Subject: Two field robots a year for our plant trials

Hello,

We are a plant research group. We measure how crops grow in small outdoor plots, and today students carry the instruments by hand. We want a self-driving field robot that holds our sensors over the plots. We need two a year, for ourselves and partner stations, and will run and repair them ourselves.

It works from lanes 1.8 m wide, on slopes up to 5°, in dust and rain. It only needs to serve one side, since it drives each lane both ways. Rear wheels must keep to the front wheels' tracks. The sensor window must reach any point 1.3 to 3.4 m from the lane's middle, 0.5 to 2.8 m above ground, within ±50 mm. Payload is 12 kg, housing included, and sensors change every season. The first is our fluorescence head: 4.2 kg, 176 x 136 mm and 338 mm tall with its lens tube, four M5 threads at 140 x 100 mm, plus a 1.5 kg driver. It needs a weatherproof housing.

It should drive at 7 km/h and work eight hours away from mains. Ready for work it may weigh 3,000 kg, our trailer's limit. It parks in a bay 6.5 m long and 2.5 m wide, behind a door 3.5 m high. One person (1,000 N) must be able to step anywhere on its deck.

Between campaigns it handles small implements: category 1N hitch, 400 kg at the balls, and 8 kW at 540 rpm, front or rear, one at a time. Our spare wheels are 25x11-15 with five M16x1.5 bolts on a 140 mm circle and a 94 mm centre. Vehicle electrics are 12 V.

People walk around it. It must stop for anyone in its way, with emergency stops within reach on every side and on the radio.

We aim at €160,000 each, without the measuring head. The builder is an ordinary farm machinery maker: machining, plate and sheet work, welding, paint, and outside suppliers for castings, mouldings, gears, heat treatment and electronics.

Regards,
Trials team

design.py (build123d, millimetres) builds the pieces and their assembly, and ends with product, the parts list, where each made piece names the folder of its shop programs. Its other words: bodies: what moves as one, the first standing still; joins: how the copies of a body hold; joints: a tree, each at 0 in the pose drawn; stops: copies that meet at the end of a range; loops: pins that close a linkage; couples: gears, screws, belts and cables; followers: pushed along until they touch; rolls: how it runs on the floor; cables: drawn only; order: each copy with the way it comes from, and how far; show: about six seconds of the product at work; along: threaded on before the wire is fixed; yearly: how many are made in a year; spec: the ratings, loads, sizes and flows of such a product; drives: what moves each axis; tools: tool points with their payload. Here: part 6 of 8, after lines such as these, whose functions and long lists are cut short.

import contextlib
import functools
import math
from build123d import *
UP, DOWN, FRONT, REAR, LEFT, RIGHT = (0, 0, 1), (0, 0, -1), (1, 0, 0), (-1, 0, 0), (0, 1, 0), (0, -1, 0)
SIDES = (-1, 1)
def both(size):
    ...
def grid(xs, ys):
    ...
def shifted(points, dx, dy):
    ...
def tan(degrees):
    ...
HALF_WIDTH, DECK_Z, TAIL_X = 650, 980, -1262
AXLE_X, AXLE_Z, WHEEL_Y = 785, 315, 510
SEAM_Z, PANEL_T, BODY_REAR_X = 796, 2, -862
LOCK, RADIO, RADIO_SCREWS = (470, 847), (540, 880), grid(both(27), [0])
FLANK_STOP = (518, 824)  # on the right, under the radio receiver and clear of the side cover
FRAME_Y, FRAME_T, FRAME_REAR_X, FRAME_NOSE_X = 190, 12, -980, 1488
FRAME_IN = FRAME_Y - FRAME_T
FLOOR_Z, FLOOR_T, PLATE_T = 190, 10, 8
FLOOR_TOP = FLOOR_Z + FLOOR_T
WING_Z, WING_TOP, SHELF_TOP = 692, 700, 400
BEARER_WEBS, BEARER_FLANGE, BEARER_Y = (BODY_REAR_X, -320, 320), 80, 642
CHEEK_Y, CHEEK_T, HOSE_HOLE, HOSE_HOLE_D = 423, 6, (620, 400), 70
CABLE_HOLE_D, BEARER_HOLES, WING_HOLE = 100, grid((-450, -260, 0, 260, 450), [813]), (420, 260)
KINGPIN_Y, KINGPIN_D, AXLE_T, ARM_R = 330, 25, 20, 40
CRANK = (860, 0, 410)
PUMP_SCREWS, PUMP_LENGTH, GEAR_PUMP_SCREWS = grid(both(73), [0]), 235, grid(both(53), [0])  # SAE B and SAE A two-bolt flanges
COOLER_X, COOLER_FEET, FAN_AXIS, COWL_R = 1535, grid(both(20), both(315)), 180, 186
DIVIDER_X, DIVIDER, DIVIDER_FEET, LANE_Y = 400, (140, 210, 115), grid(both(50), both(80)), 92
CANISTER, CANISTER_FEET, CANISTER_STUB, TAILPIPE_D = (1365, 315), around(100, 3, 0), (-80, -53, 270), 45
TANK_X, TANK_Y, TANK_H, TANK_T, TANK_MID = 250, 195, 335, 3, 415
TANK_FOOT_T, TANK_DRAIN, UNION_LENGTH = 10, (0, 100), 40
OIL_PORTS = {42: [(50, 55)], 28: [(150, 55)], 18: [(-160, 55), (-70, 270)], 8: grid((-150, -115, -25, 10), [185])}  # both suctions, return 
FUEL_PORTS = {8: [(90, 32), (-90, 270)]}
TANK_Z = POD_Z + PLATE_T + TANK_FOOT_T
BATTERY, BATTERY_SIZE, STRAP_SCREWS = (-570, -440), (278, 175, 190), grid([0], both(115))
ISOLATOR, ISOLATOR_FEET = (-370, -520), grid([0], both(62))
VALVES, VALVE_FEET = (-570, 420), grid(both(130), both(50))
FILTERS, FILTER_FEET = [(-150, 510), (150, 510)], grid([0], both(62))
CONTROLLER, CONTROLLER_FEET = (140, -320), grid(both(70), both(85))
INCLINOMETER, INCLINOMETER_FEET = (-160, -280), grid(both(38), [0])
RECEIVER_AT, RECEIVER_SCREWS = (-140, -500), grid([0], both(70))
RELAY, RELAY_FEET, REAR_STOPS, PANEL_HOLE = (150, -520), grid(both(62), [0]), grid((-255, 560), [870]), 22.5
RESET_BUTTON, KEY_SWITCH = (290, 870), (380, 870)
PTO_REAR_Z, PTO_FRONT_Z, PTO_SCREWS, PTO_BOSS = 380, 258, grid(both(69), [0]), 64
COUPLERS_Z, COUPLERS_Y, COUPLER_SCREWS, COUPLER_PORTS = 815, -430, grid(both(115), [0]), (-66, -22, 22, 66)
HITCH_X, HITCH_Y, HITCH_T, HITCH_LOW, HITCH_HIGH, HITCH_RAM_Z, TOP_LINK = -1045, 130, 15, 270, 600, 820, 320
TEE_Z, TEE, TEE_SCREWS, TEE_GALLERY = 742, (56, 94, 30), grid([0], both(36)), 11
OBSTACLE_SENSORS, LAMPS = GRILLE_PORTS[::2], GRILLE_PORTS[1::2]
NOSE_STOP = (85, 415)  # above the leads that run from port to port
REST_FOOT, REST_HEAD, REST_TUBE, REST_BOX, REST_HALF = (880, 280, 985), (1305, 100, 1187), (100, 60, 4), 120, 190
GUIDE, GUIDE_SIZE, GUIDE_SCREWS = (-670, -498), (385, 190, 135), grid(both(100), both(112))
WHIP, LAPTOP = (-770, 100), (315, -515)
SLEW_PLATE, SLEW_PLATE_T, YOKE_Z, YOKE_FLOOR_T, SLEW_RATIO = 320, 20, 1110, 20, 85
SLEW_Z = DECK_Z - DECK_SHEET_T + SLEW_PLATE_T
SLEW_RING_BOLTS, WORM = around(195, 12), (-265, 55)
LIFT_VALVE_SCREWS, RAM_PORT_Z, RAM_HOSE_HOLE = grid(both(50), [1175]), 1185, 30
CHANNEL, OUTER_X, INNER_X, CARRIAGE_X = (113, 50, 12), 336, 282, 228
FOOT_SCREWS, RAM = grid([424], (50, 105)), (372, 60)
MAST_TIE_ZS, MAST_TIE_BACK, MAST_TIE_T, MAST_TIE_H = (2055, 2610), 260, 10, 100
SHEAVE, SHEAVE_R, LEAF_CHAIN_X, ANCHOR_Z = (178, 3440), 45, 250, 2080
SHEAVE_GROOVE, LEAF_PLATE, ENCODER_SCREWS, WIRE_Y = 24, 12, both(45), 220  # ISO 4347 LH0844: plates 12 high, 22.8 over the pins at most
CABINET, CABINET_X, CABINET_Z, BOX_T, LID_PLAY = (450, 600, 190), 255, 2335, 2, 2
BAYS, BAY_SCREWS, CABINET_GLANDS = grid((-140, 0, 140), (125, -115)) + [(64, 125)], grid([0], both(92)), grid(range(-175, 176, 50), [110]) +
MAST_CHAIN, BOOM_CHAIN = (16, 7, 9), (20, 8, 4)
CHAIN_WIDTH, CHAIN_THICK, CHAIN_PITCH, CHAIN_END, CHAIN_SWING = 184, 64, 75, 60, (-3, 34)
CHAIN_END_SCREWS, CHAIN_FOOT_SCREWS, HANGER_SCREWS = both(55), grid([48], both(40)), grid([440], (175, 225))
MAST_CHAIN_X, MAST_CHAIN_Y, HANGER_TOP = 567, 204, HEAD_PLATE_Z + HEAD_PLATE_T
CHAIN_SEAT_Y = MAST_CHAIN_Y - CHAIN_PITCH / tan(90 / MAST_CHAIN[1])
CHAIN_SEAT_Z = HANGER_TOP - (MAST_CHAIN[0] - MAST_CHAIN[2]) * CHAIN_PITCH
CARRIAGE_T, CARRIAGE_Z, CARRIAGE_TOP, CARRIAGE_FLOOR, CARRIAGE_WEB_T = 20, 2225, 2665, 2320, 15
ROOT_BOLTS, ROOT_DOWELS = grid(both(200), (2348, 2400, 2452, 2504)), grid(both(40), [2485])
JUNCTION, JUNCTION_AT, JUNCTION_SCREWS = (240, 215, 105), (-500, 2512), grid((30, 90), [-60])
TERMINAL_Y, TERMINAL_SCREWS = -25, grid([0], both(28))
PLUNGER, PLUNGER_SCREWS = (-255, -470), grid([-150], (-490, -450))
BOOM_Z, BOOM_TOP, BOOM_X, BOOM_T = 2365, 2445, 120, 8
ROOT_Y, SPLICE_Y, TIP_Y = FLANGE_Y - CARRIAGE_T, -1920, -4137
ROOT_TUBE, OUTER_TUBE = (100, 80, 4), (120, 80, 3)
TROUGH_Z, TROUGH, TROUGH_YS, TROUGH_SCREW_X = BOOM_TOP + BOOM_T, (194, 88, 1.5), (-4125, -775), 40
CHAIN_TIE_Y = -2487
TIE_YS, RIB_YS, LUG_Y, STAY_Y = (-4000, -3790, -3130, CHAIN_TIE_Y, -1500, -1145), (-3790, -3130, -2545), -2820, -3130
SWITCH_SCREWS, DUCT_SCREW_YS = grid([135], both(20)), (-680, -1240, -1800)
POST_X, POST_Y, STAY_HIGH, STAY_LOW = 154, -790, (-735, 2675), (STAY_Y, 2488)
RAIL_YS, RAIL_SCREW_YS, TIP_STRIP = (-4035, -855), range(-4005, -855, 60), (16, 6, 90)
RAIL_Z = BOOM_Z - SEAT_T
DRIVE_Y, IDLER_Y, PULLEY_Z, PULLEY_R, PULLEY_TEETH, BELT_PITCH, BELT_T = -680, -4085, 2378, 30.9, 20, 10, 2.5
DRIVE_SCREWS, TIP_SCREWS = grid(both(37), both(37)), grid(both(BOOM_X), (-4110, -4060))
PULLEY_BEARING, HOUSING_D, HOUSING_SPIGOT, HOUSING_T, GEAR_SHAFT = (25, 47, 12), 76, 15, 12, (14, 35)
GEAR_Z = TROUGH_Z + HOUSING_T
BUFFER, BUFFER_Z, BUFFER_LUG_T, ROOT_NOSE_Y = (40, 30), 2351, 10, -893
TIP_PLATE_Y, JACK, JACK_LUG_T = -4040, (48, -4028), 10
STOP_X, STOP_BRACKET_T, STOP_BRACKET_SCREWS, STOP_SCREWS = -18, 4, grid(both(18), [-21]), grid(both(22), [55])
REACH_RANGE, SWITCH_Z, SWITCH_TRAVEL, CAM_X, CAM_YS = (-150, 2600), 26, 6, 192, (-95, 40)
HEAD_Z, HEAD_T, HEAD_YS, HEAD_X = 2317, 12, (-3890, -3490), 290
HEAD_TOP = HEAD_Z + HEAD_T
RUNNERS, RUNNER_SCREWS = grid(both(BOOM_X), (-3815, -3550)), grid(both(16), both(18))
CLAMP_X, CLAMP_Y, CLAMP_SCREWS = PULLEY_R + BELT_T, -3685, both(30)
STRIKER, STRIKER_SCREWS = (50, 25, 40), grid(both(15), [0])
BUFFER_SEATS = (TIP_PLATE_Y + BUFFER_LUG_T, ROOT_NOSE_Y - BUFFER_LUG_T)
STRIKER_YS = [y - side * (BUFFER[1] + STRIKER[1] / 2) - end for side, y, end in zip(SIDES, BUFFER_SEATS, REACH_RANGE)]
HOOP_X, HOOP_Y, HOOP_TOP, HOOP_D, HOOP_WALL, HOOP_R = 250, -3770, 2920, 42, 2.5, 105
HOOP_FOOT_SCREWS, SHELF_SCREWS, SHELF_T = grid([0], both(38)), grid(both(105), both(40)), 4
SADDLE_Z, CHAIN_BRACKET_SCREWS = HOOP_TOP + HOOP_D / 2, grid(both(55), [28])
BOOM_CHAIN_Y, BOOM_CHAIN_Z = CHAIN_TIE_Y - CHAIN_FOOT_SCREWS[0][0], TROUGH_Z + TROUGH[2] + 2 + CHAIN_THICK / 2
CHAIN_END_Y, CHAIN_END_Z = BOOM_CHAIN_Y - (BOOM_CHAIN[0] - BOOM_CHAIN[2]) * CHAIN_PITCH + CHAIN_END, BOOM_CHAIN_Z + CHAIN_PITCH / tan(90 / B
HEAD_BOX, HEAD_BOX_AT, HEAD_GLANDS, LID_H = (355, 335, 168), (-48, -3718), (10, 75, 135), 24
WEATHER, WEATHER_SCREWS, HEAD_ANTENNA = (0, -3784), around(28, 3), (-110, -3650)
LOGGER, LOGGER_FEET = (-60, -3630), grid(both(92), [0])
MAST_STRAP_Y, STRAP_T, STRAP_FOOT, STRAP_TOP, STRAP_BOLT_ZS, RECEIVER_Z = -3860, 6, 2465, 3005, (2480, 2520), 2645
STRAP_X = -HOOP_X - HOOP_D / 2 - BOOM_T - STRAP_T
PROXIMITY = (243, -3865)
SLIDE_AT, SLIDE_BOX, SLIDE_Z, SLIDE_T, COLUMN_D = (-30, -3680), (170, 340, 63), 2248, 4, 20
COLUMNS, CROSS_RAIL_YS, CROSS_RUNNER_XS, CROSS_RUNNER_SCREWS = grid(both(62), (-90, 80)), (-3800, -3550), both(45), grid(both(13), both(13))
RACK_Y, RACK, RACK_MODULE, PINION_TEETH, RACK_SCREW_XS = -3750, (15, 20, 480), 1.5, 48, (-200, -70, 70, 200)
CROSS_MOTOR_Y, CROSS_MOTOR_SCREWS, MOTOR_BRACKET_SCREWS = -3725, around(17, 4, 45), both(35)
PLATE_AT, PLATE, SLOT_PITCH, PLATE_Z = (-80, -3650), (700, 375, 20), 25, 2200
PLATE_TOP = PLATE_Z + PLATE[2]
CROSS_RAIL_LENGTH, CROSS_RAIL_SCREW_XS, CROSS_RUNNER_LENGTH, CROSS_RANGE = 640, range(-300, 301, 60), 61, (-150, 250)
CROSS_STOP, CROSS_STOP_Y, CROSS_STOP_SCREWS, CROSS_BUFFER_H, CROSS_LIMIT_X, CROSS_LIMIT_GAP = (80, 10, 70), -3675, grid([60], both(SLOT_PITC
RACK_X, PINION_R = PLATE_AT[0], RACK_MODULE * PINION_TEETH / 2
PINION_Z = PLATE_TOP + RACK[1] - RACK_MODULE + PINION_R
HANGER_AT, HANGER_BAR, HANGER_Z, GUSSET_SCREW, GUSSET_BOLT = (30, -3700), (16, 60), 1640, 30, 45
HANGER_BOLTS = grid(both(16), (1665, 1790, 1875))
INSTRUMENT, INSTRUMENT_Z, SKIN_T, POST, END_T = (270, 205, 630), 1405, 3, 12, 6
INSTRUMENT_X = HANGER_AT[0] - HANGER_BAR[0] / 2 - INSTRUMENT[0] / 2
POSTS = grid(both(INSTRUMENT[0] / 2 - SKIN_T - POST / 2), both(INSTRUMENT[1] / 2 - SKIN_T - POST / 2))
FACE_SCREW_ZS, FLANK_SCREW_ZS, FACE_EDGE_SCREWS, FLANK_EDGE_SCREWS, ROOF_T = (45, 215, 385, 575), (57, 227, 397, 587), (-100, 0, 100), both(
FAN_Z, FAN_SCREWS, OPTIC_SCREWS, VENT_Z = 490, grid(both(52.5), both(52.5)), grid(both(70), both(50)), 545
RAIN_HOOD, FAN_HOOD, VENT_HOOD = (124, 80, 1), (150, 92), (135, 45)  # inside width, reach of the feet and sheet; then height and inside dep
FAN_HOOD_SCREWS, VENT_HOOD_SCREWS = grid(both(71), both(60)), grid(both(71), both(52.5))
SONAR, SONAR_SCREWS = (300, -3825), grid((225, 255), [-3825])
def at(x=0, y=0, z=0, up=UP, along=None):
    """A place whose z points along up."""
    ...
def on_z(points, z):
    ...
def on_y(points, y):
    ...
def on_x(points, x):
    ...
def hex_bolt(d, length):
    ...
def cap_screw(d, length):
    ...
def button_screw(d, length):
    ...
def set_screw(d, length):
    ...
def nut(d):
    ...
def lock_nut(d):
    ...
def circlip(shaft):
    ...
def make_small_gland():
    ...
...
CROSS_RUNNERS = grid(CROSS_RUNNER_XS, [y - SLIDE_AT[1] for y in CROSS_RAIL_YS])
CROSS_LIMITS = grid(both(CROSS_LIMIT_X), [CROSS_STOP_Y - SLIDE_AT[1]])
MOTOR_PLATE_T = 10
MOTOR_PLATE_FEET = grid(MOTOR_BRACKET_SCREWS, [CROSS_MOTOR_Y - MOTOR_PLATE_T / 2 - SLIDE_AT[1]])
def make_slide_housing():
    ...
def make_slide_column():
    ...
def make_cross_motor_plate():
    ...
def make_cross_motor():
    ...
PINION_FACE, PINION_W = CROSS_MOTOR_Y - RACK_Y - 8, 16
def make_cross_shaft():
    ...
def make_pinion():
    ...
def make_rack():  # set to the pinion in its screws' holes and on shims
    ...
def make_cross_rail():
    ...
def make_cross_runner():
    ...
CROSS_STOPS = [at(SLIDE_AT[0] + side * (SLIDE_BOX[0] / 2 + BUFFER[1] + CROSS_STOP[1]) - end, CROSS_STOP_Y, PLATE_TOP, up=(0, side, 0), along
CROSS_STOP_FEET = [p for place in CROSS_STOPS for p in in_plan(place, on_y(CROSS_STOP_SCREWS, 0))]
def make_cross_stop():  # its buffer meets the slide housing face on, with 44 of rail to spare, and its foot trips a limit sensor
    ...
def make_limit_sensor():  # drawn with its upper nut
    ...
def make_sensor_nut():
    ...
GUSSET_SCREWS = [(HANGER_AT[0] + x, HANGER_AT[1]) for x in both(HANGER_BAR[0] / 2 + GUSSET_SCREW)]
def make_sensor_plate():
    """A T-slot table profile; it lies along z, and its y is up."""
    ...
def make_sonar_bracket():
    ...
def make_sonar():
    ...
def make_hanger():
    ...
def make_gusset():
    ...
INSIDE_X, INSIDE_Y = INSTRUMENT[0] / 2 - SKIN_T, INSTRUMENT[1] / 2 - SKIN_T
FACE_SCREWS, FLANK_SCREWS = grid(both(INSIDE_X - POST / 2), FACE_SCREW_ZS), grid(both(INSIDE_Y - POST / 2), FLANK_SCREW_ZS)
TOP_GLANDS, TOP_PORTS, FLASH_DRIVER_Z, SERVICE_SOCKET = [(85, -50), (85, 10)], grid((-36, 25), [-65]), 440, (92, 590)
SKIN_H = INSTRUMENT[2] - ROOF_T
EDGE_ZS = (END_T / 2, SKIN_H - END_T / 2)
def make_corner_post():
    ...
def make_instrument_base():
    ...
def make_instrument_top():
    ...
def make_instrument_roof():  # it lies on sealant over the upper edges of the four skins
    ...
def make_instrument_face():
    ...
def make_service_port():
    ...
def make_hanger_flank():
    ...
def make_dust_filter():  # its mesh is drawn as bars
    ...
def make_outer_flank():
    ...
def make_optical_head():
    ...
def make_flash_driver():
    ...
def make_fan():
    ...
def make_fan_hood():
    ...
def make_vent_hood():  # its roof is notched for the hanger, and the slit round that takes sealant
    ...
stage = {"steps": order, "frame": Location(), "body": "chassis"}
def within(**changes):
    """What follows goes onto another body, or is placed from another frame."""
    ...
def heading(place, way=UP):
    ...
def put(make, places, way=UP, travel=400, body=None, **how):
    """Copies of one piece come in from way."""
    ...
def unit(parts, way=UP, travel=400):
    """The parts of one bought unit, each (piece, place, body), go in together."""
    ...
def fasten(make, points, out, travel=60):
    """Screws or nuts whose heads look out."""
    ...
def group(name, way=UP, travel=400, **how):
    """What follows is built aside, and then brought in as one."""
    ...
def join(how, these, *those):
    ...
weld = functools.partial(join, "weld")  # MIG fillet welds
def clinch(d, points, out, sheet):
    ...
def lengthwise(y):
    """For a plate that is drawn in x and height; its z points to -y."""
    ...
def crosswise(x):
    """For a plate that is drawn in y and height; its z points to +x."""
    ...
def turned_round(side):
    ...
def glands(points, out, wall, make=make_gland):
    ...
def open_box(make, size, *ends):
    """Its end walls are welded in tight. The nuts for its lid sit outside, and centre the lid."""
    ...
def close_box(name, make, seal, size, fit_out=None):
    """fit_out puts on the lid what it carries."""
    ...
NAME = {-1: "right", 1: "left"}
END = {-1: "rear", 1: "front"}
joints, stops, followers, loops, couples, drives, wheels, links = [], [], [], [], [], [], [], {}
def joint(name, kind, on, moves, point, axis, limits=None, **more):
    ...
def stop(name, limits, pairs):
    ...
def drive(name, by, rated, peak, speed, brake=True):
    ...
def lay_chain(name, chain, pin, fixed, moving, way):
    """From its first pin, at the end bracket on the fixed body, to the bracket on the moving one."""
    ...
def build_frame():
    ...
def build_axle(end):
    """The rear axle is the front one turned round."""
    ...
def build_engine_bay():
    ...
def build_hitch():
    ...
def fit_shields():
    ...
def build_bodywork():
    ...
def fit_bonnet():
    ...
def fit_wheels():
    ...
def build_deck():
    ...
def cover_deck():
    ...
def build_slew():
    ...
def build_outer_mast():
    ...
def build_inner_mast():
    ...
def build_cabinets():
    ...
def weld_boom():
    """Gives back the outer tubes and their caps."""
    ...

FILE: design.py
def build_boom():
    for s, tube, cap in zip(SIDES, *weld_boom()):
        join("snap", fasten(make_blanking_plug, [(s * BOOM_X, TIP_Y - 3, BOOM_MID)], RIGHT, 20), [cap])
        for flank in SIDES:
            join("snap", fasten(make_blanking_plug, on_x([FLANK_PLUG], s * BOOM_X + flank * OUTER_TUBE[0] / 2), (flank, 0, 0), 20), [tube])
        out, face = (s, 0, 0), s * (BOOM_X + ROOT_TUBE[0] / 2)
        put(make_stay, at(s * (POST_X + BOOM_T + 4), *STAY_LOW, up=out, along=(0, *(Vector(STAY_HIGH) - Vector(STAY_LOW)))[:3]), out)
        fasten(hex_bolt(12, 35), on_x([STAY_LOW, STAY_HIGH], s * (POST_X + BOOM_T + 8)), out)
        fasten(lock_nut(12), on_x([STAY_LOW, STAY_HIGH], s * POST_X), (-s, 0, 0), 30)
        put(make_cable_rail, at(face, DUCT_SCREW_YS[1], BOOM_MID, up=out), out)
        fasten(button_screw(4, 6), on_x(grid(DUCT_SCREW_YS, [BOOM_MID]), face + 1.5 * s), out)
    put(make_boom_rail, [at(x, RAIL_MID, RAIL_Z, up=DOWN, along=LEFT) for x in both(BOOM_X)], DOWN)
    fasten(cap_screw(5, 20), on_z(grid(both(BOOM_X), RAIL_SCREW_YS), RAIL_Z - 9), DOWN)
    for name, y in (("tip switch", TIE_YS[0]), ("root switch", TIE_YS[-1])):
        place = at(SWITCH_SCREWS[0][0], y, TROUGH_Z)
        _, roller = unit([(make_limit_switch, place), (make_switch_roller, place, name)], UP, 60)
        joint(name, "slide", "carriage", name, (SWITCH_SCREWS[0][0], y, TROUGH_Z + SWITCH_Z), FRONT, (-SWITCH_TRAVEL, 0))
        followers.append({"joint": name, "between": [roller, "Switch cam-1"], "toward": 1})
        fasten(cap_screw(5, 10), on_z(shifted(SWITCH_SCREWS, 0, y), TROUGH_Z + 4), UP)
    with within(frame=Pos(0, DRIVE_Y)):
        put(make_pulley_housing, at(z=BOOM_Z - BOOM_T, up=DOWN), DOWN, 60)
        fasten(cap_screw(6, 20), on_z(DRIVE_SCREWS, BOOM_Z - BOOM_T - HOUSING_T), DOWN)
        with group("drive pulley", UP, 200):
            pulley = put(make_reach_pulley, at(z=PULLEY_Z), body="reach pulley")
            for way, z in zip((DOWN, UP), BEARING_FACES):
                inner, _ = unit([(make_pulley_inner_ring, at(z=z, up=way), "reach pulley"), (make_pulley_outer_ring, at(z=z, up=way))], way, 40)
                join("press", [inner], pulley)
        put(make_pulley_housing, at(z=TROUGH_Z), UP, 60)
        motor = unit([(make_reach_motor, at(z=GEAR_Z)), (make_reach_shaft, at(z=GEAR_Z), "reach pulley")])
        fasten(cap_screw(6, 30), on_z(DRIVE_SCREWS, GEAR_Z + 8), UP)
    buffers = fasten(make_buffer, [(0, BUFFER_SEATS[1], BUFFER_Z)], RIGHT)
    joint("reach", "slide", "carriage", "head", (0, HOOP_Y, BOOM_Z), LEFT, REACH_RANGE)
    joint("reach pulley", "hinge", "carriage", "reach pulley", (0, DRIVE_Y, PULLEY_Z), UP)
    joint("idler", "hinge", "carriage", "idler", (0, IDLER_Y, PULLEY_Z), UP)
    drive("reach", motor, 370, 1100, 500)
    with within(body="head"), group("head carriage", RIGHT, 900):
        strikers = build_head_carriage()
    with group("tensioner", RIGHT, 400):
        plate = put(make_tip_plate, at(z=BOOM_Z - BOOM_T))
        weld(put(make_buffer_lug, at(0, TIP_PLATE_Y, BUFFER_Z, up=LEFT), LEFT), plate)
        buffers = fasten(make_buffer, [(0, BUFFER_SEATS[0], BUFFER_Z)], LEFT) + buffers
        with within(frame=STOP_BRACKET):
            put(make_stop_bracket, at())
            fasten(button_screw(5, 12), on_z(STOP_BRACKET_SCREWS, STOP_BRACKET_T), UP)
            unit([(make, at(0, 0, STOP_SCREWS[0][1], up=LEFT)) for make in (make_stop_station, make_stop_button)], LEFT)
            fasten(button_screw(5, 12), on_y(STOP_SCREWS, -STOP_BRACKET_T), RIGHT, 15)
        with within(frame=at(0, IDLER_Y, PULLEY_Z)):
            put(make_idler_axle, at(z=BOOM_Z - PULLEY_Z))
            fasten(cap_screw(8, 20), [(0, 0, BOOM_Z - BOOM_T - PULLEY_Z)], DOWN)
            with group("idler", UP, 100):
                idler = put(make_idler, at(), body="idler")
                for way, z in ((DOWN, 0), (UP, IDLER_H - IDLER_BEARING[2])):
                    if z:
                        put(make_idler_spacer, at(z=IDLER_BEARING[2]), UP, 60)
                    _, outer = unit([(make_idler_inner_ring, at(z=z)), (make_idler_outer_ring, at(z=z), "idler")], way, 30)
                    join("press", [outer], idler)
            put(circlip(15), at(z=IDLER_H + 0.05), UP, 20)
    fasten(make_wide_washer, on_z(TIP_SCREWS, BOOM_Z - BOOM_T), DOWN)
    fasten(cap_screw(6, 20), on_z(TIP_SCREWS, BOOM_Z - BOOM_T - WASHER_T), DOWN)
    with within(body="head"):
        with group("belt clamp", path=[[0, 0, 12], [0, 30, 0], [0, 0, 200]]):  # it takes the belt's two ends above the boom, and is then set down between the tubes
            put(make_belt_clamp, at(CLAMP_MID, CLAMP_Y, HEAD_TOP))
            with within(frame=at(PULLEY_R - CLAMP_PLATE[2], CLAMP_Y, BELT_Z, up=FRONT)):
                jaw = put(make_clamp_plate, at(), DOWN, 40)
                fasten(cap_screw(8, 35), on_z(CLAMP_BOLTS, 0), DOWN, 40)
        belt = put(make_reach_belt, at(0, (DRIVE_Y + IDLER_Y) / 2, PULLEY_Z + 5), body="carriage", in_place="threaded")
        fasten(cap_screw(8, 110), [(CLAMP_MID, CLAMP_Y + y, HEAD_TOP + CLAMP_BAR[2]) for y in CLAMP_SCREWS], UP, 150)
    jack = [(-JACK[0], BOOM_Z - BOOM_T / 2)]
    fasten(set_screw(8, 35), on_y(jack, TIP_PLATE_Y + 35), LEFT)
    fasten(nut(8), on_y(jack, JACK[1] + JACK_LUG_T), LEFT, 30)
    put(make_root_trough, at(z=TROUGH_Z), path=[[0, -100, 0], [0, 0, 300]])
    put(make_outer_trough, at(z=TROUGH_Z))
    fasten(button_screw(5, 10), on_z(grid(both(TROUGH_SCREW_X), [y for y in TIE_YS if y != CHAIN_TIE_Y]), TROUGH_Z + TROUGH[2]), UP, 100)
    stop("reach", REACH_RANGE, zip(strikers, buffers))
    couples.append({"follows": "reach pulley", "drive": "reach", "ratio": 360 / (PULLEY_TEETH * BELT_PITCH), "between": [*pulley, *jaw], "belt": belt[0]})  # degrees a millimetre: 200 of belt a turn
    couples.append({"follows": "idler", "drive": "reach pulley", "between": [*idler, *pulley], "belt": belt[0]})


def build_head_carriage():
    put(make_head_plate, at(z=HEAD_Z))
    put(make_boom_runner, [at(x, y, RAIL_Z, up=DOWN, along=LEFT) for x, y in RUNNERS])
    fasten(cap_screw(5, 18), on_z([p for runner in RUNNERS for p in shifted(RUNNER_SCREWS, *runner)], HEAD_Z), DOWN)
    strikers = put(make_striker, [at(0, y, HEAD_TOP) for y in STRIKER_YS])
    fasten(cap_screw(8, 30), on_z([p for y in STRIKER_YS for p in shifted(STRIKER_SCREWS, 0, y)], HEAD_Z), DOWN)
    with group("cross slide", DOWN, 200):
        build_cross_slide()
    fasten(cap_screw(8, 25), on_z(shifted(COLUMNS, *SLIDE_AT), HEAD_TOP), UP)
    return strikers


def build_cross_slide():
    with within(body="sensor plate"):
        put(make_sensor_plate, at(*PLATE_AT, PLATE_Z, up=FRONT))
        put(make_cross_rail, [at(RACK_X, y, PLATE_TOP) for y in CROSS_RAIL_YS])
        fasten(cap_screw(4, 16), on_z(grid([RACK_X + x for x in CROSS_RAIL_SCREW_XS], CROSS_RAIL_YS), PLATE_TOP + 9), UP)
        rack = put(make_rack, at(RACK_X, RACK_Y, PLATE_TOP))
        fasten(cap_screw(4, 16), on_z(grid([RACK_X + x for x in RACK_SCREW_XS], [RACK_Y]), PLATE_Z + 12), DOWN)
    for x, y in shifted(CROSS_RUNNERS, *SLIDE_AT):
        put(make_cross_runner, at(x, y, PLATE_TOP), FRONT, 450)
    with within(body="sensor plate"):
        put(make_cross_stop, CROSS_STOPS)
        fasten(cap_screw(6, 20), on_z(CROSS_STOP_FEET, PLATE_TOP + CROSS_STOP[1]), UP)
        buffers = []
        for place in CROSS_STOPS:
            with within(frame=place):
                buffers += fasten(make_buffer, [(CROSS_STOP[1], CROSS_BUFFER_H, 0)], FRONT)
                fasten(lock_nut(8), [(0, CROSS_BUFFER_H, 0)], REAR, 30)
    with group("slide housing", UP, 150):
        housing = put(make_slide_housing, at(*SLIDE_AT, SLIDE_Z))
        stop("cross", CROSS_RANGE, [(*housing, buffer) for buffer in reversed(buffers)])
        fasten(make_limit_sensor, on_z(shifted(CROSS_LIMITS, *SLIDE_AT), SLIDE_FLOOR), UP)
        fasten(make_sensor_nut, on_z(shifted(CROSS_LIMITS, *SLIDE_AT), SLIDE_Z), DOWN)
        with group("cross drive", UP, 150), within(frame=at(SLIDE_AT[0], CROSS_MOTOR_Y, PINION_Z, up=RIGHT)):
            put(make_cross_motor_plate, at())
            motor = unit([(make_cross_motor, at()), (make_cross_shaft, at(), "pinion")], DOWN, 100)
            fasten(cap_screw(4, 16), on_z(CROSS_MOTOR_SCREWS, MOTOR_PLATE_T), UP)
            with within(body="pinion"):
                pinion = put(make_pinion, at(z=PINION_FACE), UP, 60)
                fasten(set_screw(5, 8), [(0, 12, PINION_FACE + PINION_W + 6)], LEFT, 30)
        fasten(cap_screw(5, 12), on_z(shifted(MOTOR_PLATE_FEET, *SLIDE_AT), SLIDE_Z), DOWN)
        put(make_slide_column, [at(*p, SLIDE_FLOOR) for p in shifted(COLUMNS, *SLIDE_AT)])
        fasten(button_screw(8, 16), on_z(shifted(COLUMNS, *SLIDE_AT), SLIDE_Z), DOWN)
    fasten(cap_screw(4, 10), on_z([p for runner in shifted(CROSS_RUNNERS, *SLIDE_AT) for p in shifted(CROSS_RUNNER_SCREWS, *runner)], SLIDE_FLOOR), UP, 100)
    joint("cross", "slide", "head", "sensor plate", (*PLATE_AT, PLATE_TOP), FRONT, CROSS_RANGE)
    joint("pinion", "hinge", "head", "pinion", (SLIDE_AT[0], RACK_Y, PINION_Z), RIGHT)
    couples.append({"follows": "pinion", "drive": "cross", "ratio": round(math.degrees(1 / PINION_R), 5), "between": [*pinion, *rack]})
    drive("cross", motor, 300, 900, 200)


def fit_carriage_gear():
    fasten(hex_bolt(16, 40), on_y(ROOT_BOLTS, ROOT_Y), RIGHT, 45)
    with within(frame=at(CARRIAGE_X, *JUNCTION_AT, up=FRONT)):
        with group("junction box"):
            open_box(make_junction_box, JUNCTION, make_junction_end, make_junction_end)
        fasten(cap_screw(8, 16), on_z(JUNCTION_SCREWS, BOX_T), UP, 150)
        for s in SIDES:
            glands(on_y(JUNCTION_GLANDS[1], s * JUNCTION[1] / 2), (0, s, 0), BOX_T)
        glands(on_y(grid(SWITCH_GLAND_XS, [JUNCTION_GLAND_Z]), -JUNCTION[1] / 2), RIGHT, BOX_T, make_small_gland)
        with within(frame=Pos(0, TERMINAL_Y, BOX_T)):
            put(make_terminal_block, at(), UP, 150)
            fasten(cap_screw(5, 20), on_z(TERMINAL_SCREWS, 3), UP, 150)
        close_box("junction lid", make_junction_lid, make_junction_seal, JUNCTION)
    put(make_plunger_bracket, at(z=CARRIAGE_FLOOR - PLATE_T), DOWN)
    fasten(cap_screw(8, 20), on_z(PLUNGER_SCREWS, CARRIAGE_FLOOR - PLATE_T), DOWN)
    fasten(make_transport_pin, on_z([PLUNGER], CARRIAGE_FLOOR - PLATE_T), DOWN)
    fasten(nut(20), on_z([PLUNGER], CARRIAGE_FLOOR), UP)
    with within(body="mast"):
        put(make_chain_hanger, at(z=HANGER_TOP))
        fasten(hex_bolt(10, 25), on_z(HANGER_SCREWS, HANGER_TOP + PLATE_T), UP)
    lay_chain("mast chain", MAST_CHAIN, at(MAST_CHAIN_X, MAST_CHAIN_Y, HANGER_TOP - CHAIN_END, up=REAR, along=DOWN), "mast", "carriage", FRONT)
    for body, y, z in (("mast", MAST_CHAIN_Y, HANGER_TOP), ("carriage", CHAIN_SEAT_Y, CHAIN_SEAT_Z)):
        with within(body=body):
            fasten(hex_bolt(8, 20), [(MAST_CHAIN_X + x, y, z + PLATE_T) for x in CHAIN_END_SCREWS], UP)


def fit_head_lid():
    with within(frame=stage["frame"].inverse()):
        put(make_weather_station, at(*WEATHER, HEAD_LID_TOP))
        fasten(cap_screw(6, 12), on_z(shifted(WEATHER_SCREWS, *WEATHER), HEAD_LID_TOP - BOX_T), DOWN)
        put(make_antenna, at(*HEAD_ANTENNA, HEAD_LID_TOP))
        fasten(make_antenna_screw, on_z([HEAD_ANTENNA], HEAD_LID_TOP - BOX_T), DOWN)


def build_head_top():
    lay_chain("boom chain", BOOM_CHAIN, at(0, BOOM_CHAIN_Y, BOOM_CHAIN_Z, up=REAR, along=RIGHT), "carriage", "head", UP)
    with within(body="carriage"):
        fasten(cap_screw(5, 20), on_z(grid(both(TROUGH_SCREW_X), [CHAIN_TIE_Y]), TROUGH_Z + TROUGH[2] + 10), UP, 100)
    with group("hoop", UP, 700):
        hoop = put(make_hoop, at(0, HOOP_Y, HOOP_Z))
        weld(put(make_hoop_foot, [at(x, HOOP_Y, HEAD_TOP) for x in both(HOOP_X)], DOWN) + put(make_hoop_saddle, at(0, HOOP_Y, SADDLE_Z)), hoop)
        weld(put(make_strap_lug, crosswise(STRAP_X + STRAP_T), REAR, 100), hoop)
        weld(put(make_switch_cam, at(0, HOOP_Y, TROUGH_Z + SWITCH_Z), REAR, 100), hoop)
    fasten(cap_screw(8, 20), on_z([p for x in both(HOOP_X) for p in shifted(HOOP_FOOT_SCREWS, x, HOOP_Y)], HOOP_Z), UP, 700)
    put(make_chain_bracket, at(0, CHAIN_END_Y, SADDLE_Z, up=DOWN), LEFT, 300)
    fasten(button_screw(6, 10), on_z(shifted(CHAIN_BRACKET_SCREWS, 0, CHAIN_END_Y), SADDLE_Z - 3), DOWN, 20)
    fasten(cap_screw(8, 16), on_y(grid(CHAIN_END_SCREWS, [CHAIN_END_Z]), CHAIN_END_Y + 3), LEFT)
    put(make_shelf, at(0, HOOP_Y, HEAD_BOX_Z - SHELF_T))
    with within(frame=at(*HEAD_BOX_AT, HEAD_BOX_Z)):
        with group("head box"):
            clinch(5, on_z(LOGGER_NUTS, 0), DOWN, open_box(make_head_box, HEAD_BOX, make_head_box_rear, make_head_box_front))
            put(make_screen_bar, at(EARTH_SCREWS[0][0], BOX_T - HEAD_BOX[1] / 2, EARTH_SCREWS[0][1] + 15, up=LEFT), LEFT, 30)
            fasten(button_screw(5, 10), on_y(EARTH_SCREWS, -HEAD_BOX[1] / 2), RIGHT)
        fasten(cap_screw(6, 12), on_z(HEAD_BOX_SCREWS, BOX_T), UP, 200)
        glands(on_x(grid(HEAD_GLANDS[:2], [GLAND_Z]), HEAD_BOX[0] / 2), FRONT, BOX_T)
        glands([(HEAD_BOX[0] / 2, HEAD_GLANDS[2], GLAND_Z)], FRONT, BOX_T, make_twin_gland)
        glands([(-HEAD_BOX[0] / 2, HEAD_GLANDS[0], GLAND_Z)], REAR, BOX_T)
    put(make_logger, at(*LOGGER, HEAD_BOX_Z + BOX_T, along=LEFT))
    fasten(button_screw(5, 6), on_z(shifted(LOGGER_FEET, *LOGGER), HEAD_BOX_Z + 2 * BOX_T), UP, 200)
    with within(frame=at(*HEAD_BOX_AT, HEAD_BOX_Z)):
        close_box("head lid", make_head_lid, make_head_seal, HEAD_BOX, fit_head_lid)
    put(make_receiver_strap, at(0, MAST_STRAP_Y), REAR)
    fasten(cap_screw(8, 16), on_x(grid([MAST_STRAP_Y], STRAP_BOLT_ZS), STRAP_X), REAR)
    unit([(make, at(STRAP_X, MAST_STRAP_Y, RECEIVER_Z, up=REAR, along=RIGHT)) for make in (make_receiver, make_receiver_lid)], REAR)
    fasten(cap_screw(6, 16), [(STRAP_X + STRAP_T, MAST_STRAP_Y, RECEIVER_Z + z) for _, z in RECEIVER_SCREWS], FRONT)
    fasten(make_home_sensor, on_z([PROXIMITY], HEAD_TOP), UP)

def build_instrument():
    put(make_sonar_bracket, at(*SONAR, PLATE_TOP), FRONT)
    fasten(button_screw(6, 12), on_z(SONAR_SCREWS, PLATE_TOP + SHELF_T), UP, 30)
    fasten(make_sonar, on_z([SONAR], PLATE_TOP), DOWN, 100)
    fasten(nut(20), on_z([SONAR], PLATE_TOP + SHELF_T), UP, 62)
    with group("hanger", DOWN), within(frame=Pos(*HANGER_AT)):
        put(make_hanger, at(z=HANGER_Z))
        for s in SIDES:
            put(make_gusset, Rot(0, 0, -90 * s) * at(0, HANGER_BAR[0] / 2, PLATE_Z), (s, 0, 0))
        fasten(cap_screw(8, 40), [(HANGER_BAR[0] / 2 + 6, 0, PLATE_Z - GUSSET_BOLT)], FRONT, 100)
        fasten(lock_nut(8), [(-HANGER_BAR[0] / 2 - 6, 0, PLATE_Z - GUSSET_BOLT)], REAR, 100)
    fasten(cap_screw(6, 25), on_z(GUSSET_SCREWS, PLATE_Z - 6), DOWN, 100)
    width, depth, height = INSTRUMENT
    with within(frame=at(INSTRUMENT_X, HANGER_AT[1], INSTRUMENT_Z)):
        with group("instrument", REAR):
            put(make_instrument_base, at())
            put(make_corner_post, [at(*p, END_T) for p in POSTS])
            put(make_optical_head, at(z=END_T), UP, 700)
            fasten(button_screw(5, 16), on_z(POSTS + OPTIC_SCREWS, 0), DOWN)
            put(make_instrument_top, at(z=SKIN_H - END_T))
            with group("instrument roof"):
                put(make_instrument_roof, at(z=SKIN_H))
                glands(on_z(TOP_GLANDS, height), UP, ROOF_T)
                fasten(make_service_port, on_z(TOP_PORTS, height), UP)
                fasten(nut(20), on_z(TOP_PORTS, SKIN_H), DOWN)
            fasten(button_screw(5, 16), on_z(POSTS, height), UP)
            with group("flash driver", REAR), within(frame=crosswise(-width / 2)):
                clinch(5, on_z(shifted(BAY_SCREWS, 0, FLASH_DRIVER_Z), 0), DOWN, put(make_outer_flank, at()))
                put(make_flash_driver, at(0, FLASH_DRIVER_Z, SKIN_T))
                fasten(button_screw(5, 8), on_z(shifted(BAY_SCREWS, 0, FLASH_DRIVER_Z), SKIN_T + 2), UP)
            with group("vent", FRONT), within(frame=crosswise(INSIDE_X)):
                clinch(4, on_z(shifted(VENT_HOOD_SCREWS, 0, VENT_Z), 0), DOWN, put(make_hanger_flank, at()))
                put(make_dust_filter, at(0, VENT_Z, 0, up=DOWN), DOWN, 30)
                fasten(button_screw(4, 8), on_z(shifted(FAN_SCREWS, 0, VENT_Z), SKIN_T), UP)
            for s in SIDES:
                fasten(button_screw(4, 10), on_x(FLANK_SCREWS, s * width / 2), (s, 0, 0))
                fasten(button_screw(3, 8), on_x(grid(FLANK_EDGE_SCREWS, EDGE_ZS), s * width / 2), (s, 0, 0))
        bolts = shifted(HANGER_BOLTS, 0, -INSTRUMENT_Z)
        fasten(cap_screw(6, 30), on_x(bolts, width / 2 + HANGER_BAR[0]), FRONT, 100)
        for y in both(HANGER_BOLTS[-1][0]):
            put(lock_nut(6), [at(*p, up=REAR) for p in on_x(bolts, INSIDE_X) if p[1] == y], path=[[-30, 0, 0], [0, math.copysign(200, y), 0]])
        for s in SIDES:
            with within(frame=turned_round(-s) * lengthwise(-INSIDE_Y)):
                with group(f"{NAME[s]} instrument face"):
                    clinch(4, on_z(shifted(FAN_SCREWS + FAN_HOOD_SCREWS, 0, FAN_Z), 0), DOWN, put(make_instrument_face, at()))
                    fasten(make_service_port, on_z([SERVICE_SOCKET], SKIN_T), UP)
                    fasten(nut(20), on_z([SERVICE_SOCKET], 0), DOWN)
                fasten(button_screw(4, 10), on_z(FACE_SCREWS, SKIN_T), UP)
                fasten(button_screw(3, 8), on_z(grid(FACE_EDGE_SCREWS, EDGE_ZS), SKIN_T), UP)
                put(make_fan, at(0, FAN_Z, SKIN_T))
                fasten(cap_screw(4, 50), on_z(shifted(FAN_SCREWS, 0, FAN_Z), SKIN_T + 42), UP)
                put(make_fan_hood, at(0, FAN_Z, SKIN_T))
                fasten(button_screw(4, 8), on_z(shifted(FAN_HOOD_SCREWS, 0, FAN_Z), SKIN_T + RAIN_HOOD[2]), UP)
        with within(frame=crosswise(width / 2)):
            put(make_vent_hood, at(0, VENT_Z))
            fasten(button_screw(4, 8), on_z(shifted(VENT_HOOD_SCREWS, 0, VENT_Z), RAIN_HOOD[2]), UP)


build_frame()
for end in (1, -1):
    build_axle(end)
build_engine_bay()
build_hitch()
fit_shields()
build_bodywork()
build_deck()
build_slew()
with within(body="mast"):
    build_outer_mast()
with within(body="inner mast"):
    build_inner_mast()
with within(body="mast"):
    build_cabinets()
with within(body="carriage"):
    with group("boom", RIGHT, 100):
        build_boom()
    fit_carriage_gear()
with within(body="head"):
    build_head_top()
with within(body="sensor plate"):
    build_instrument()
cover_deck()
fit_bonnet()
fit_wheels()
join("rests", put(make_laptop, at(*LAPTOP, DECK_Z)), ["Right deck sheet-1"])


# ---------------------------------------------------------------- Hoses, lift chains and wiring

cables = []
HOSE, LEAD, GREEN, PALE, RED = "black rubber", "#1a1a1c plastic", "#4f9a2c plastic", "#b9bcb6 plastic", "#b3261e plastic"


def cable(d, finish, *points, radius=None):
    """A name among the points changes the body; a list is a ready run. Corners are rounded to 3.2 diameters, to radius, or to a point's fourth number."""
    body, marks, through = None, [], []
    for point in points:
        if isinstance(point, str):
            body = point
        else:
            marks += [(b, Vector(p), Vector(way), 0) for b, p, way in point] if isinstance(point, list) else [(body, Vector(point[:3]), None, (*point, radius or 3.2 * d)[3])]
    for k, (body, here, way, bend) in enumerate(marks):
        back, on = (here - marks[k - 1][1] if k else None), (marks[k + 1][1] - here if k + 1 < len(marks) else None)
        if way is not None or back is None or on is None or back.get_angle(on) < 1:
            through.append((body, here, way if way is not None else on if on is not None else back))
        else:
            room = min(back.length * (0.95 if k == 1 else 0.49), on.length * (0.95 if k == len(marks) - 2 else 0.49))
            reach = min(bend * tan(back.get_angle(on) / 2), room)
            through += [(body, here - back.normalized() * reach, back), (body, here + on.normalized() * reach, on)]
    cables.append({"d": d, "finish": finish, "through": [[b, [round(v, 1) for v in p], [round(v, 3) for v in way.normalized()]] for b, p, way in through]})


def seen_from(place, *points):
    return [tuple((place * Pos(*p)).position) for p in points]


def in_chain(name, lane):
    return [(body, (pin * Pos(CHAIN_PITCH / 2, 0, lane)).position, heading(pin, FRONT)) for body, pin in links[name]]


def to_wheel(end, s, d, z, y):
    """Along the frame, out through its bush, and in a free bow to a banjo fitting on top of the wheel motor, by the kingpin's axis."""
    x, top = end * HOSE_HOLE[0], AXLE_Z + (61 if y < KINGPIN_Y else 57) + d / 2
    return [(x, s * LANE_Y, z, 45), [("chassis", (x, s * (FRAME_Y + 5), z), (0, s, 0)), (f"{END[end]} {NAME[s]} knuckle", (end * AXLE_X, s * y, top), (end, -0.25 * s, 0))]]


def from_tank(side, x, z):
    """From a union of the oil tank (1) or the fuel tank (-1)."""
    return (side * x, side * (TANK_MID - TANK_Y - UNION_LENGTH), TANK_Z + z)


def from_valve(section, dz, y):
    """From a port of the valve block, inward over the frame's edge to y."""
    return [(VALVES[0] - 96 + 32 * section, v, WING_TOP + 41 + dz) for v in (VALVES[1] - 60, y)]


def spiral_wrap(d, pitch):
    """A guard strip wound round the cable that was laid last, drawn round"""
    core, marks = cables[-1], []
    points = [(Vector(p), Vector(way)) for _, p, way in core["through"]]
    path = Wire([Edge.make_line(a, b) if way.get_angle(b - a) < 1 else Edge.make_tangent_arc(a, way, b) for (a, way), (b, _) in zip(points, points[1:])])
    count, r, out = round(4 * path.length / pitch), (core["d"] + d) / 2, Vector(LEFT)
    for k in range(count + 1):
        along = path.tangent_at(k / count)
        out = along.cross(out).normalized()
        marks.append(("chassis", path.position_at(k / count) + out * r, along.cross(out) * math.tau * r + along * pitch))
    cable(d, LEAD, marks)


def lay_drive_hoses():
    top, pump_x = FLOOR_TOP + DIVIDER[2], CRANK[0] - PUMP_LENGTH
    for s in SIDES:  # the closed loop's two trunks
        cable(30, HOSE, [("chassis", (pump_x, s * 62, 345), REAR), ("chassis", (DIVIDER_X + DIVIDER[0] / 2, s * 62, 292), REAR)])
    for (end, s), union in zip(((-1, 1), (-1, -1), (1, -1), (1, 1)), OIL_PORTS[8]):
        for d, out, z, y in ((14, 55, 379, 298), (14, 38, 394, 316), (8, 24, 406, 340)):  # feed, return and brake release, from the divider
            cable(d, HOSE, "chassis", *[(DIVIDER_X + end * out, s * LANE_Y, level) for level in (top, z)], *to_wheel(end, s, d, z, y))
        x, y, z = from_tank(1, *union)  # case drain
        cable(8, HOSE, "chassis", (x, y, z), (x, s * LANE_Y, z), (end * 440, s * LANE_Y, z), (end * 530, s * LANE_Y, 415), *to_wheel(end, s, 8, 415, 349))
    cable(8, HOSE, "chassis", *from_valve(6, 0, 125), (-474, 125, 545), (-380, -58, 480), (DIVIDER_X, -58, 480), (DIVIDER_X, -58, top))  # brake release
    x, y, z = from_tank(1, *OIL_PORTS[42][0])  # suction of the working pump, 38 bore
    cable(50, HOSE, "chassis", (x, y, z), (x, 10, z), (420, 10, CRANK[2]), (pump_x - 115, 10, CRANK[2]))
    x, y, z = from_tank(1, *OIL_PORTS[28][0])  # suction of the charge pump, 25 bore
    cable(35, HOSE, "chassis", (x, y, z), (x, 60, z), (470, 60, 470), (pump_x, 60, 470))
    x, y, z = from_tank(1, *OIL_PORTS[18][1])  # the drive pump's case drain
    cable(22, HOSE, "chassis", (655, 18, CRANK[2] + 80), (655, 18, 570), (200, 18, z), (x, 30, z), (x, y, z))


def lay_service_hoses():
    port_z, filter_z, ram_z = WING_TOP + 41, WING_TOP + 32, FLOOR_TOP + RAM_Z
    cable(20, HOSE, "chassis", *from_valve(5, 0, -15), (-506, -15, 512), (420, -20, 512), (565, -20, 540), (565, -20, CRANK[2] + 52))  # pressure, 12 bore
    for line in SIDES:
        dz = 12 * line
        cable(10, HOSE, "chassis", *from_valve(0, dz, -45 * line), (-RAM_X, -45 * line, 330), (-RAM_X, -45 * line, ram_z + 30))  # steering cylinders
        y = -29 - 7 * line
        cable(10, HOSE, "chassis", *from_valve(1, dz, y), (-560, y, 323), (505, y, 323), (510, y, ram_z + 12), (560, -45 * line, ram_z), (RAM_X - 30, -45 * line, ram_z))
        y = 5 - 11 * line  # take-off motors, 12 bore
        cable(20, HOSE, "chassis", *from_valve(2, dz, y), (-602, y, 560), (-900, y, 560), (-900, y, PTO_REAR_Z + 43))
        y, z, x, wall = 63 - 11 * line, 305 + 11 * line, 1415 + dz, FRAME_IN - 13  # low along the frame, far under the exhaust
        cable(20, HOSE, "chassis", *from_valve(3, dz, y), (-570, y, 595), (560 + dz, y, 595), (720 + dz, wall, 560), (720 + dz, wall, z), (x, wall, z), (x, 42, PTO_FRONT_Z + 12))
        y, z, tee_x = 120 - dz, 650 - dz, FRAME_REAR_X + TEE[2] / 2  # hitch: the raising and the lowering line, each teed to both rams
        cable(10, HOSE, "chassis", *from_valve(4, dz, y), (-538, y, z), (-760, y, z), (-880, -14 * line, z), (tee_x, -14 * line, z), (tee_x, -14 * line, TEE_Z - TEE[1] / 2))
        for s in SIDES:
            port, z = hitch_ram_place(s * HITCH_Y) * Pos(HITCH_PORT[0] - line * TEE_GALLERY, HITCH_PORT[1], -s * HITCH_PORT[2]), TEE_Z + line * TEE_GALLERY
            cable(10, HOSE, "chassis", (tee_x, s * TEE[0] / 2, z), (tee_x, s * 66, z), (HITCH_X, s * 66, z), [(f"{NAME[s]} hitch barrel", port.position, (0, s, 0))])
    for k, y in enumerate(COUPLER_PORTS):  # slew and lift services to the couplers
        x = -755 - 6 * k
        cable(12, HOSE, "chassis", *[(u, VALVES[1] - 24 + 22 * k, port_z) for u in (VALVES[0] - 115, x)], (x, 200, COUPLERS_Z + 14 * k - 21), (x, COUPLERS_Y + y, COUPLERS_Z), (BODY_REAR_X + 25, COUPLERS_Y + y, COUPLERS_Z))
    (first, y), (second, _) = FILTERS  # return through both filters and the cooler
    through = lambda s: [("chassis", (s * BEARER_WEBS[2], 468, 784), FRONT)]
    cable(22, HOSE, [("chassis", (VALVES[0] + 115, 460, port_z), FRONT)], through(-1), [("chassis", (first - 50, y, filter_z), FRONT)])
    cable(22, HOSE, "chassis", *[(x, y - dy, filter_z) for x, dy in ((first, 50), (first, 130), (second, 130), (second, 50))])  # behind the filler's neck
    cable(22, HOSE, [("chassis", (second + 50, y, filter_z), FRONT)], through(1), [("chassis", (WING_HOLE[0], 368, 776), RIGHT)], "chassis", (WING_HOLE[0], 200, 768), (WING_HOLE[0], 20 - WING_HOLE[1], 768), (WING_HOLE[0], 20 - WING_HOLE[1], 628), (1000, -270, 645), (1250, -208, 505), (COOLER_X - 33, -208, 505))  # on the engine's cold side
    x, y, z = from_tank(1, *OIL_PORTS[18][0])
    cable(22, HOSE, "chassis", (COOLER_X - 33, -160, 450), (1300, -160, 450), (1140, -160, 585), (780, -160, 585), (560, -30, 575), (100, -30, 575), (x, 20, 565), (x, 20, z), (x, y, z))
    (x, y, z), back = [from_tank(-1, *port) for port in FUEL_PORTS[8]]  # fuel and its return
    cable(10, HOSE, "chassis", (x, y, z), (x, -135, z), (x, -135, 515), (200, -80, 515), (420, -80, 515), (600, -70, 615), (CRANK[0] + 90, -70, 615))
    cable(10, HOSE, "chassis", back, (back[0], -80, back[2]), (400, -80, back[2]), (580, -70, 630), (CRANK[0] + 90, -70, 630))
    cable(40, HOSE, [("chassis", (CRANK[0] + 490, -90, 724), (1, -0.15, 0.1)), ("chassis", (COOLER_X - 33, -160, 755), FRONT)])  # coolant, round the fan
    cable(40, HOSE, [("chassis", (CRANK[0] + 490, 114, 400), FRONT), ("chassis", (COOLER_X - 33, 140, 430), FRONT)])
    stub = lambda s: (CANISTER[0] + CANISTER_STUB[0], s * (CANISTER[1] + CANISTER_STUB[1]), SHELF_TOP + CANISTER_STUB[2])
    cable(50, HOSE, "chassis", stub(-1), (CRANK[0] + 322, -190, 690))  # intake
    cable(45, "stainless steel", "chassis", (CRANK[0] + 360, 219, 675), stub(1))  # exhaust bellows


def lay_mast_hoses():
    """Sheathed from the couplers into the guide; on the mast they stay behind the yoke, where nothing slides."""
    guide_z = DECK_Z + 70
    cable(66, HOSE, "chassis", (BODY_REAR_X - 80, COUPLERS_Y, COUPLERS_Z), (-1075, COUPLERS_Y, 760), (-1290, -470, 770), (-1290, GUIDE[1], 1110), (-1010, GUIDE[1], 1120), (-880, GUIDE[1], guide_z), (-330, GUIDE[1], guide_z), radius=220)
    spiral_wrap(4, 40)
    cable(14, "#3b342c rubber", "chassis", (-965, -468, 825), (-1000, -560, 850), (-1040, -600, 700), (-910, -600, 672), (-910, -300, 672), (-920, -240, 735), (-920, -120, 735), (-900, -100, 600), (-725, -100, 600), (-725, 140, 725), (-735, 372, 741), (VALVES[0] - 115, 372, 741))  # leak oil
    for k, dy in enumerate((-22, -8, 8, 22)):
        x, z = -425 + dy, DECK_Z + 12
        start = ["chassis", (-330, GUIDE[1] - dy, guide_z), (dy - 230, GUIDE[1] - dy, guide_z), (dy - 230, dy - 385, z + 20), (x, dy - 385, z)]
        if dy > 0:
            cable(12, HOSE, *start, (x, 180, z), (x, 240 + 2 * dy, SLEW_Z + WORM[1]), (WORM[0] - 43, 240 + 2 * dy, SLEW_Z + WORM[1]))
        else:
            cable(12, HOSE, *start, (x, 370 - dy, z), [("chassis", (x + 40, 430 - dy, z), (0.6, 0.8, 0)), ("mast", (2 * dy + 10, 330, 1275), (0.3, -0.95, 0))], "mast", (2 * dy + 10, 176, 1275), (2 * dy + 10, 176, 1207))
    for s in SIDES:
        cable(12, HOSE, "mast", (s * 65, 172, 1175), (s * 180, 172, 1175), (s * 280, 205, RAM_PORT_Z), *[(s * RAM[0], y, RAM_PORT_Z) for y in (205, RAM[1] + 26)])


def hang_lift_chains():
    """Leaf chain LH0844: from the outer mast over the sheave, which it turns, to the carriage; its plates are drawn as two round strands"""
    y, z = SHEAVE
    for x in [middle + pair for middle in both(LEAF_CHAIN_X) for pair in LEAF_PAIRS]:
        over = [("inner mast", (x, y + SHEAVE_R * math.cos(a), z + SHEAVE_R * math.sin(a)), (0, -math.sin(a), math.cos(a))) for a in (0, math.pi / 2, math.pi)]
        cable(LEAF_PLATE, "blackened steel", "mast", (x, y + SHEAVE_R, ADJUSTER_Z + ANCHOR_H), over, "carriage", (x, y - SHEAVE_R, LUG_TOP + ANCHOR_H))
    cable(1.5, "stainless steel", "mast", (0, WIRE_Y, MAST_TIE_ZS[1] + 50), "inner mast", (0, WIRE_Y, WIRE_ARM_Z - PLATE_T / 2 - 22))  # the lift encoder's wire


def wire_carrier():
    plus, minus = [(BATTERY[0] + x, BATTERY[1] + 55, WING_TOP + BATTERY_SIZE[2] + 9) for x in (114, -114)]
    plug = lambda k: [(CONTROLLER[0] - x, CONTROLLER[1] - 40 + 8 * k, WING_TOP + 24) for x in (96, 135 + 7 * k)]
    rise = lambda k: [*plug(k), (CONTROLLER[0] - 135 - 7 * k, -150, WING_TOP + 24)]
    fused = lambda dx: [(ISOLATOR[0] + dx, ISOLATOR[1] + y, WING_TOP + 45) for y in (52, 150)]
    cable(11, RED, "chassis", plus, (-395, plus[1], plus[2]), (-390, ISOLATOR[1] + 35, 860), (-390, ISOLATOR[1] + 35, WING_TOP + 70))
    cable(11, RED, "chassis", *fused(-20), (-390, -260, 813), (-200, -260, 813), (-120, -120, 660), (120, -60, 600), (330, -60, 600), (780, -114, 620), (985, -114, 620), (985, -114, 556))  # starter
    cable(11, LEAD, "chassis", minus, (-730, minus[1], minus[2]), (-730, -60, 650), (-330, -75, 590), (330, -75, 590), (700, -120, 560), (CRANK[0], -120, 500))
    cable(12, RED, "chassis", (1060, -114, 556), (1060, -128, 625), (CRANK[0] + 400, -140, 625))  # alternator, 35 mm2
    cable(6, LEAD, "chassis", *plug(0), (-50, -365, 770), (-50, -450, 813), (-360, -450, 813), (-360, ISOLATOR[1] + 35, 800), (-360, ISOLATOR[1] + 35, WING_TOP + 70))
    cable(5, LEAD, "chassis", *plug(1), (-60, INCLINOMETER[1], WING_TOP + 18), (INCLINOMETER[0] + 27, INCLINOMETER[1], WING_TOP + 18))
    cable(8, LEAD, "chassis", *rise(2), (-100, 0, 813), (-420, 0, 813), (-570, 200, 798), (VALVES[0], VALVES[1] - 115, 798))
    cable(6, LEAD, "chassis", *rise(3), (100, -5, 605), (560, -5, 605), (730, 0, 605), (730, 0, 535))  # swash plate
    cable(5, LEAD, "chassis", *rise(7), (200, -100, 600), (330, -100, 560), (DIVIDER_X, -160, 500), (DIVIDER_X, -168, 290), (DIVIDER_X, -135, FLOOR_TOP + 68))  # differential lock
    cable(8, LEAD, "chassis", *rise(4), (100, -15, 813), (450, -15, 813), (560, -15, 660), (CRANK[0] + 90, -15, 660))  # engine
    cable(5, LEAD, "chassis", *plug(5), (CONTROLLER[0] - 170, -340, 860), (200, -440, 840), (420, -440, 840), (RADIO[0], -560, RADIO[1] + 4), (RADIO[0], -HALF_WIDTH, RADIO[1] + 4))
    for end in SIDES:  # steering position and wheel speeds
        cable(5, LEAD, "chassis", *rise(6), (-40, -65 + 4 * end, 345), (end * 150, -48, 321), (end * 490, -48, 321), (end * 500, -5, 290), (end * 530, 0, FLOOR_TOP + RAM_Z), (end * (RAM_X - 30), 0, FLOOR_TOP + RAM_Z))
        for s in SIDES:
            cable(5, LEAD, "chassis", *rise(8), (end * 60, -110, 490), (end * 200, s * LANE_Y, 468), (end * 450, s * LANE_Y, 468), (end * 545, s * LANE_Y, 423), *to_wheel(end, s, 5, 423, 357))
    forward = [(200, -200, 760), (230, -275, 813), (420, -275, 813), (420, -275, 660), (560, -262, 672), (1000, -222, 680), (1200, -218, 600), (1450, -218, 600), (1480, -218, 812), (1590, -218, 802)]
    for d, ports, aside, depth in ((5, OBSTACLE_SENSORS, 0, 60), (4, LAMPS, 6, 45)):  # each lead is looped from one to the next
        stems = [[(x, y, z) for x, z in (on_grille(along, -16), on_grille(along, -depth))] for y, along in ports]
        cable(d, LEAD, "chassis", *rise(9), *[(x + aside, y + aside, z) for x, y, z in forward], *reversed(stems[0]))
        for stem, following in zip(stems, stems[1:]):
            cable(d, LEAD, "chassis", *stem, *reversed(following))
    gap = -SLEW_PLATE - 5  # between slew plate and deck sheet
    cable(5, LEAD, "chassis", *plug(10), (-65, gap, 860), (-200, gap, 900), (-200, gap, SLEW_Z + WORM[1]), (WORM[0], -300, SLEW_Z + WORM[1]), (WORM[0], -240, SLEW_Z + WORM[1]))
    socket = lambda dx: [(RECEIVER_AT[0] + dx, RECEIVER_AT[1] + y, WING_TOP + 45) for y in (145, 100)]  # navigation receiver and its antennas
    cable(5, LEAD, "chassis", *plug(1), (-20, -355, WING_TOP + 45), *socket(45))
    cable(4, LEAD, "chassis", (*WHIP, DECK_Z - 8), (*WHIP, 915), (-700, -200, 915), (-400, -260, 840), (-190, -260, 840), *socket(-45))
    x, z = REST_HEAD[0] + REST_BOX + ANTENNA_OUT, REST_HEAD[2] - 13
    cable(4, LEAD, "chassis", (x, -21, z), (x, -48, z), (x - 45, -48, 1115), (REST_HEAD[0], -48, 1115), (1150, -90, 975, 200), (905, -180, 990), (850, -180, DECK_Z + 4), (420, gap, DECK_Z + 4), (200, gap, DECK_Z + 4), (200, gap, 860), (RECEIVER_AT[0], gap, 860), *socket(0))
    return fused(0), [(minus[0] + 9, minus[1] + y, minus[2]) for y in (9, 90)], rise(1)


def wire_stop_circuit():
    """Gives back the start of the twelve-core lead to the mast: the tip button's two channels, the safety relay's two inputs, and its feedback."""
    terminal = lambda k, z, dy=20: [(RELAY[0] - 40 + 16 * k, RELAY[1] + dy, level) for level in (WING_TOP + 45, z)]
    rear = lambda k, dz: [(BODY_REAR_X + x, REAR_STOPS[k][0], REAR_STOPS[k][1] + dz) for x in (45, 100)]
    left = lambda dz: [(RADIO[0], HALF_WIDTH - y, RADIO[1] + dz) for y in (45, 110)]
    cable(6, RED, "chassis", (-348, ISOLATOR[1] + 35, WING_TOP + 70), (-348, ISOLATOR[1] + 35, 800), (-345, -466, 832), (-100, -466, 832), *reversed(terminal(0, 832)))  # 25 A feed
    cable(6, RED, "chassis", (RELAY[0], RELAY[1] + 38, WING_TOP + 25), (RELAY[0], CONTROLLER[1] - 72, WING_TOP + 25))  # supply of the controller's outputs
    cable(5, RED, "chassis", *terminal(1, 785), (RELAY[0] - 24, -200, 785), (-100, 20, 790), (-420, 20, 790), (VALVES[0] - 96, 200, 780), (VALVES[0] - 96, 260, 798), (VALVES[0] - 96, VALVES[1] - 115, 798))  # dump valve
    cable(5, RED, "chassis", *terminal(2, 795), (RELAY[0] - 8, -30, 795), (450, -30, 795), (560, -30, 675), (CRANK[0] + 90, -30, 675))  # the engine's stop solenoid
    cable(5, LEAD, "chassis", *terminal(5, 800), (230, -460, 800), (420, -460, 800), (RADIO[0], -560, RADIO[1] - 4), (RADIO[0], -HALF_WIDTH, RADIO[1] - 4))  # the radio's stop channel
    cable(5, LEAD, "chassis", *terminal(0, 875, -20), (100, -280, 860), (-200, -280, 850), (-420, -275, 850), *reversed(rear(0, -4)))  # loop through the tail's two buttons and the left flank's
    cable(5, LEAD, "chassis", *rear(0, 4), *reversed(rear(1, 4)))
    cable(5, LEAD, "chassis", *rear(1, -4), (-420, 451, 848), (420, 451, 848), *reversed(left(4)))
    cable(5, LEAD, "chassis", *left(-4), (420, -250, 845), (220, -260, 845), *reversed(terminal(4, 845)))
    cable(5, LEAD, "chassis", *terminal(3, 805, -20), (230, -475, 810), (420, -475, 810), *[(FLANK_STOP[0], y - HALF_WIDTH, FLANK_STOP[1]) for y in (105, 45)])  # the right flank's button: both channels, there and back
    cable(5, LEAD, "chassis", *terminal(4, 825, -20), (242, -263, 813), (432, -263, 813), (432, -263, 660), (572, -250, 672), (1012, -210, 680), (1212, -206, 600), (1462, -206, 600), (1492, -206, 812), (1602, -206, 802), *[(x, NOSE_STOP[0], z) for x, z in (on_grille(NOSE_STOP[1], -75), on_grille(NOSE_STOP[1], -45))])  # the nose's, likewise
    switch = lambda place, dz: [(BODY_REAR_X + x, place[0], place[1] + dz) for x in (45, 160)]
    cable(5, LEAD, "chassis", *switch(RESET_BUTTON, -5), (-420, 250, 838), (60, 250, 838), (RELAY[0] + 40, 100, 885), *reversed(terminal(5, 885, -20)))  # reset
    cable(5, LEAD, "chassis", *switch(KEY_SWITCH, -5), (-420, 272, 822), (-140, 272, 822), (20, 150, 770), (20, -150, 770), *[(CONTROLLER[0] + 40, CONTROLLER[1] + y, WING_TOP + 25) for y in (150, 72)])  # key
    return [*terminal(3, 865), (RELAY[0] + 8, 0, 865)]
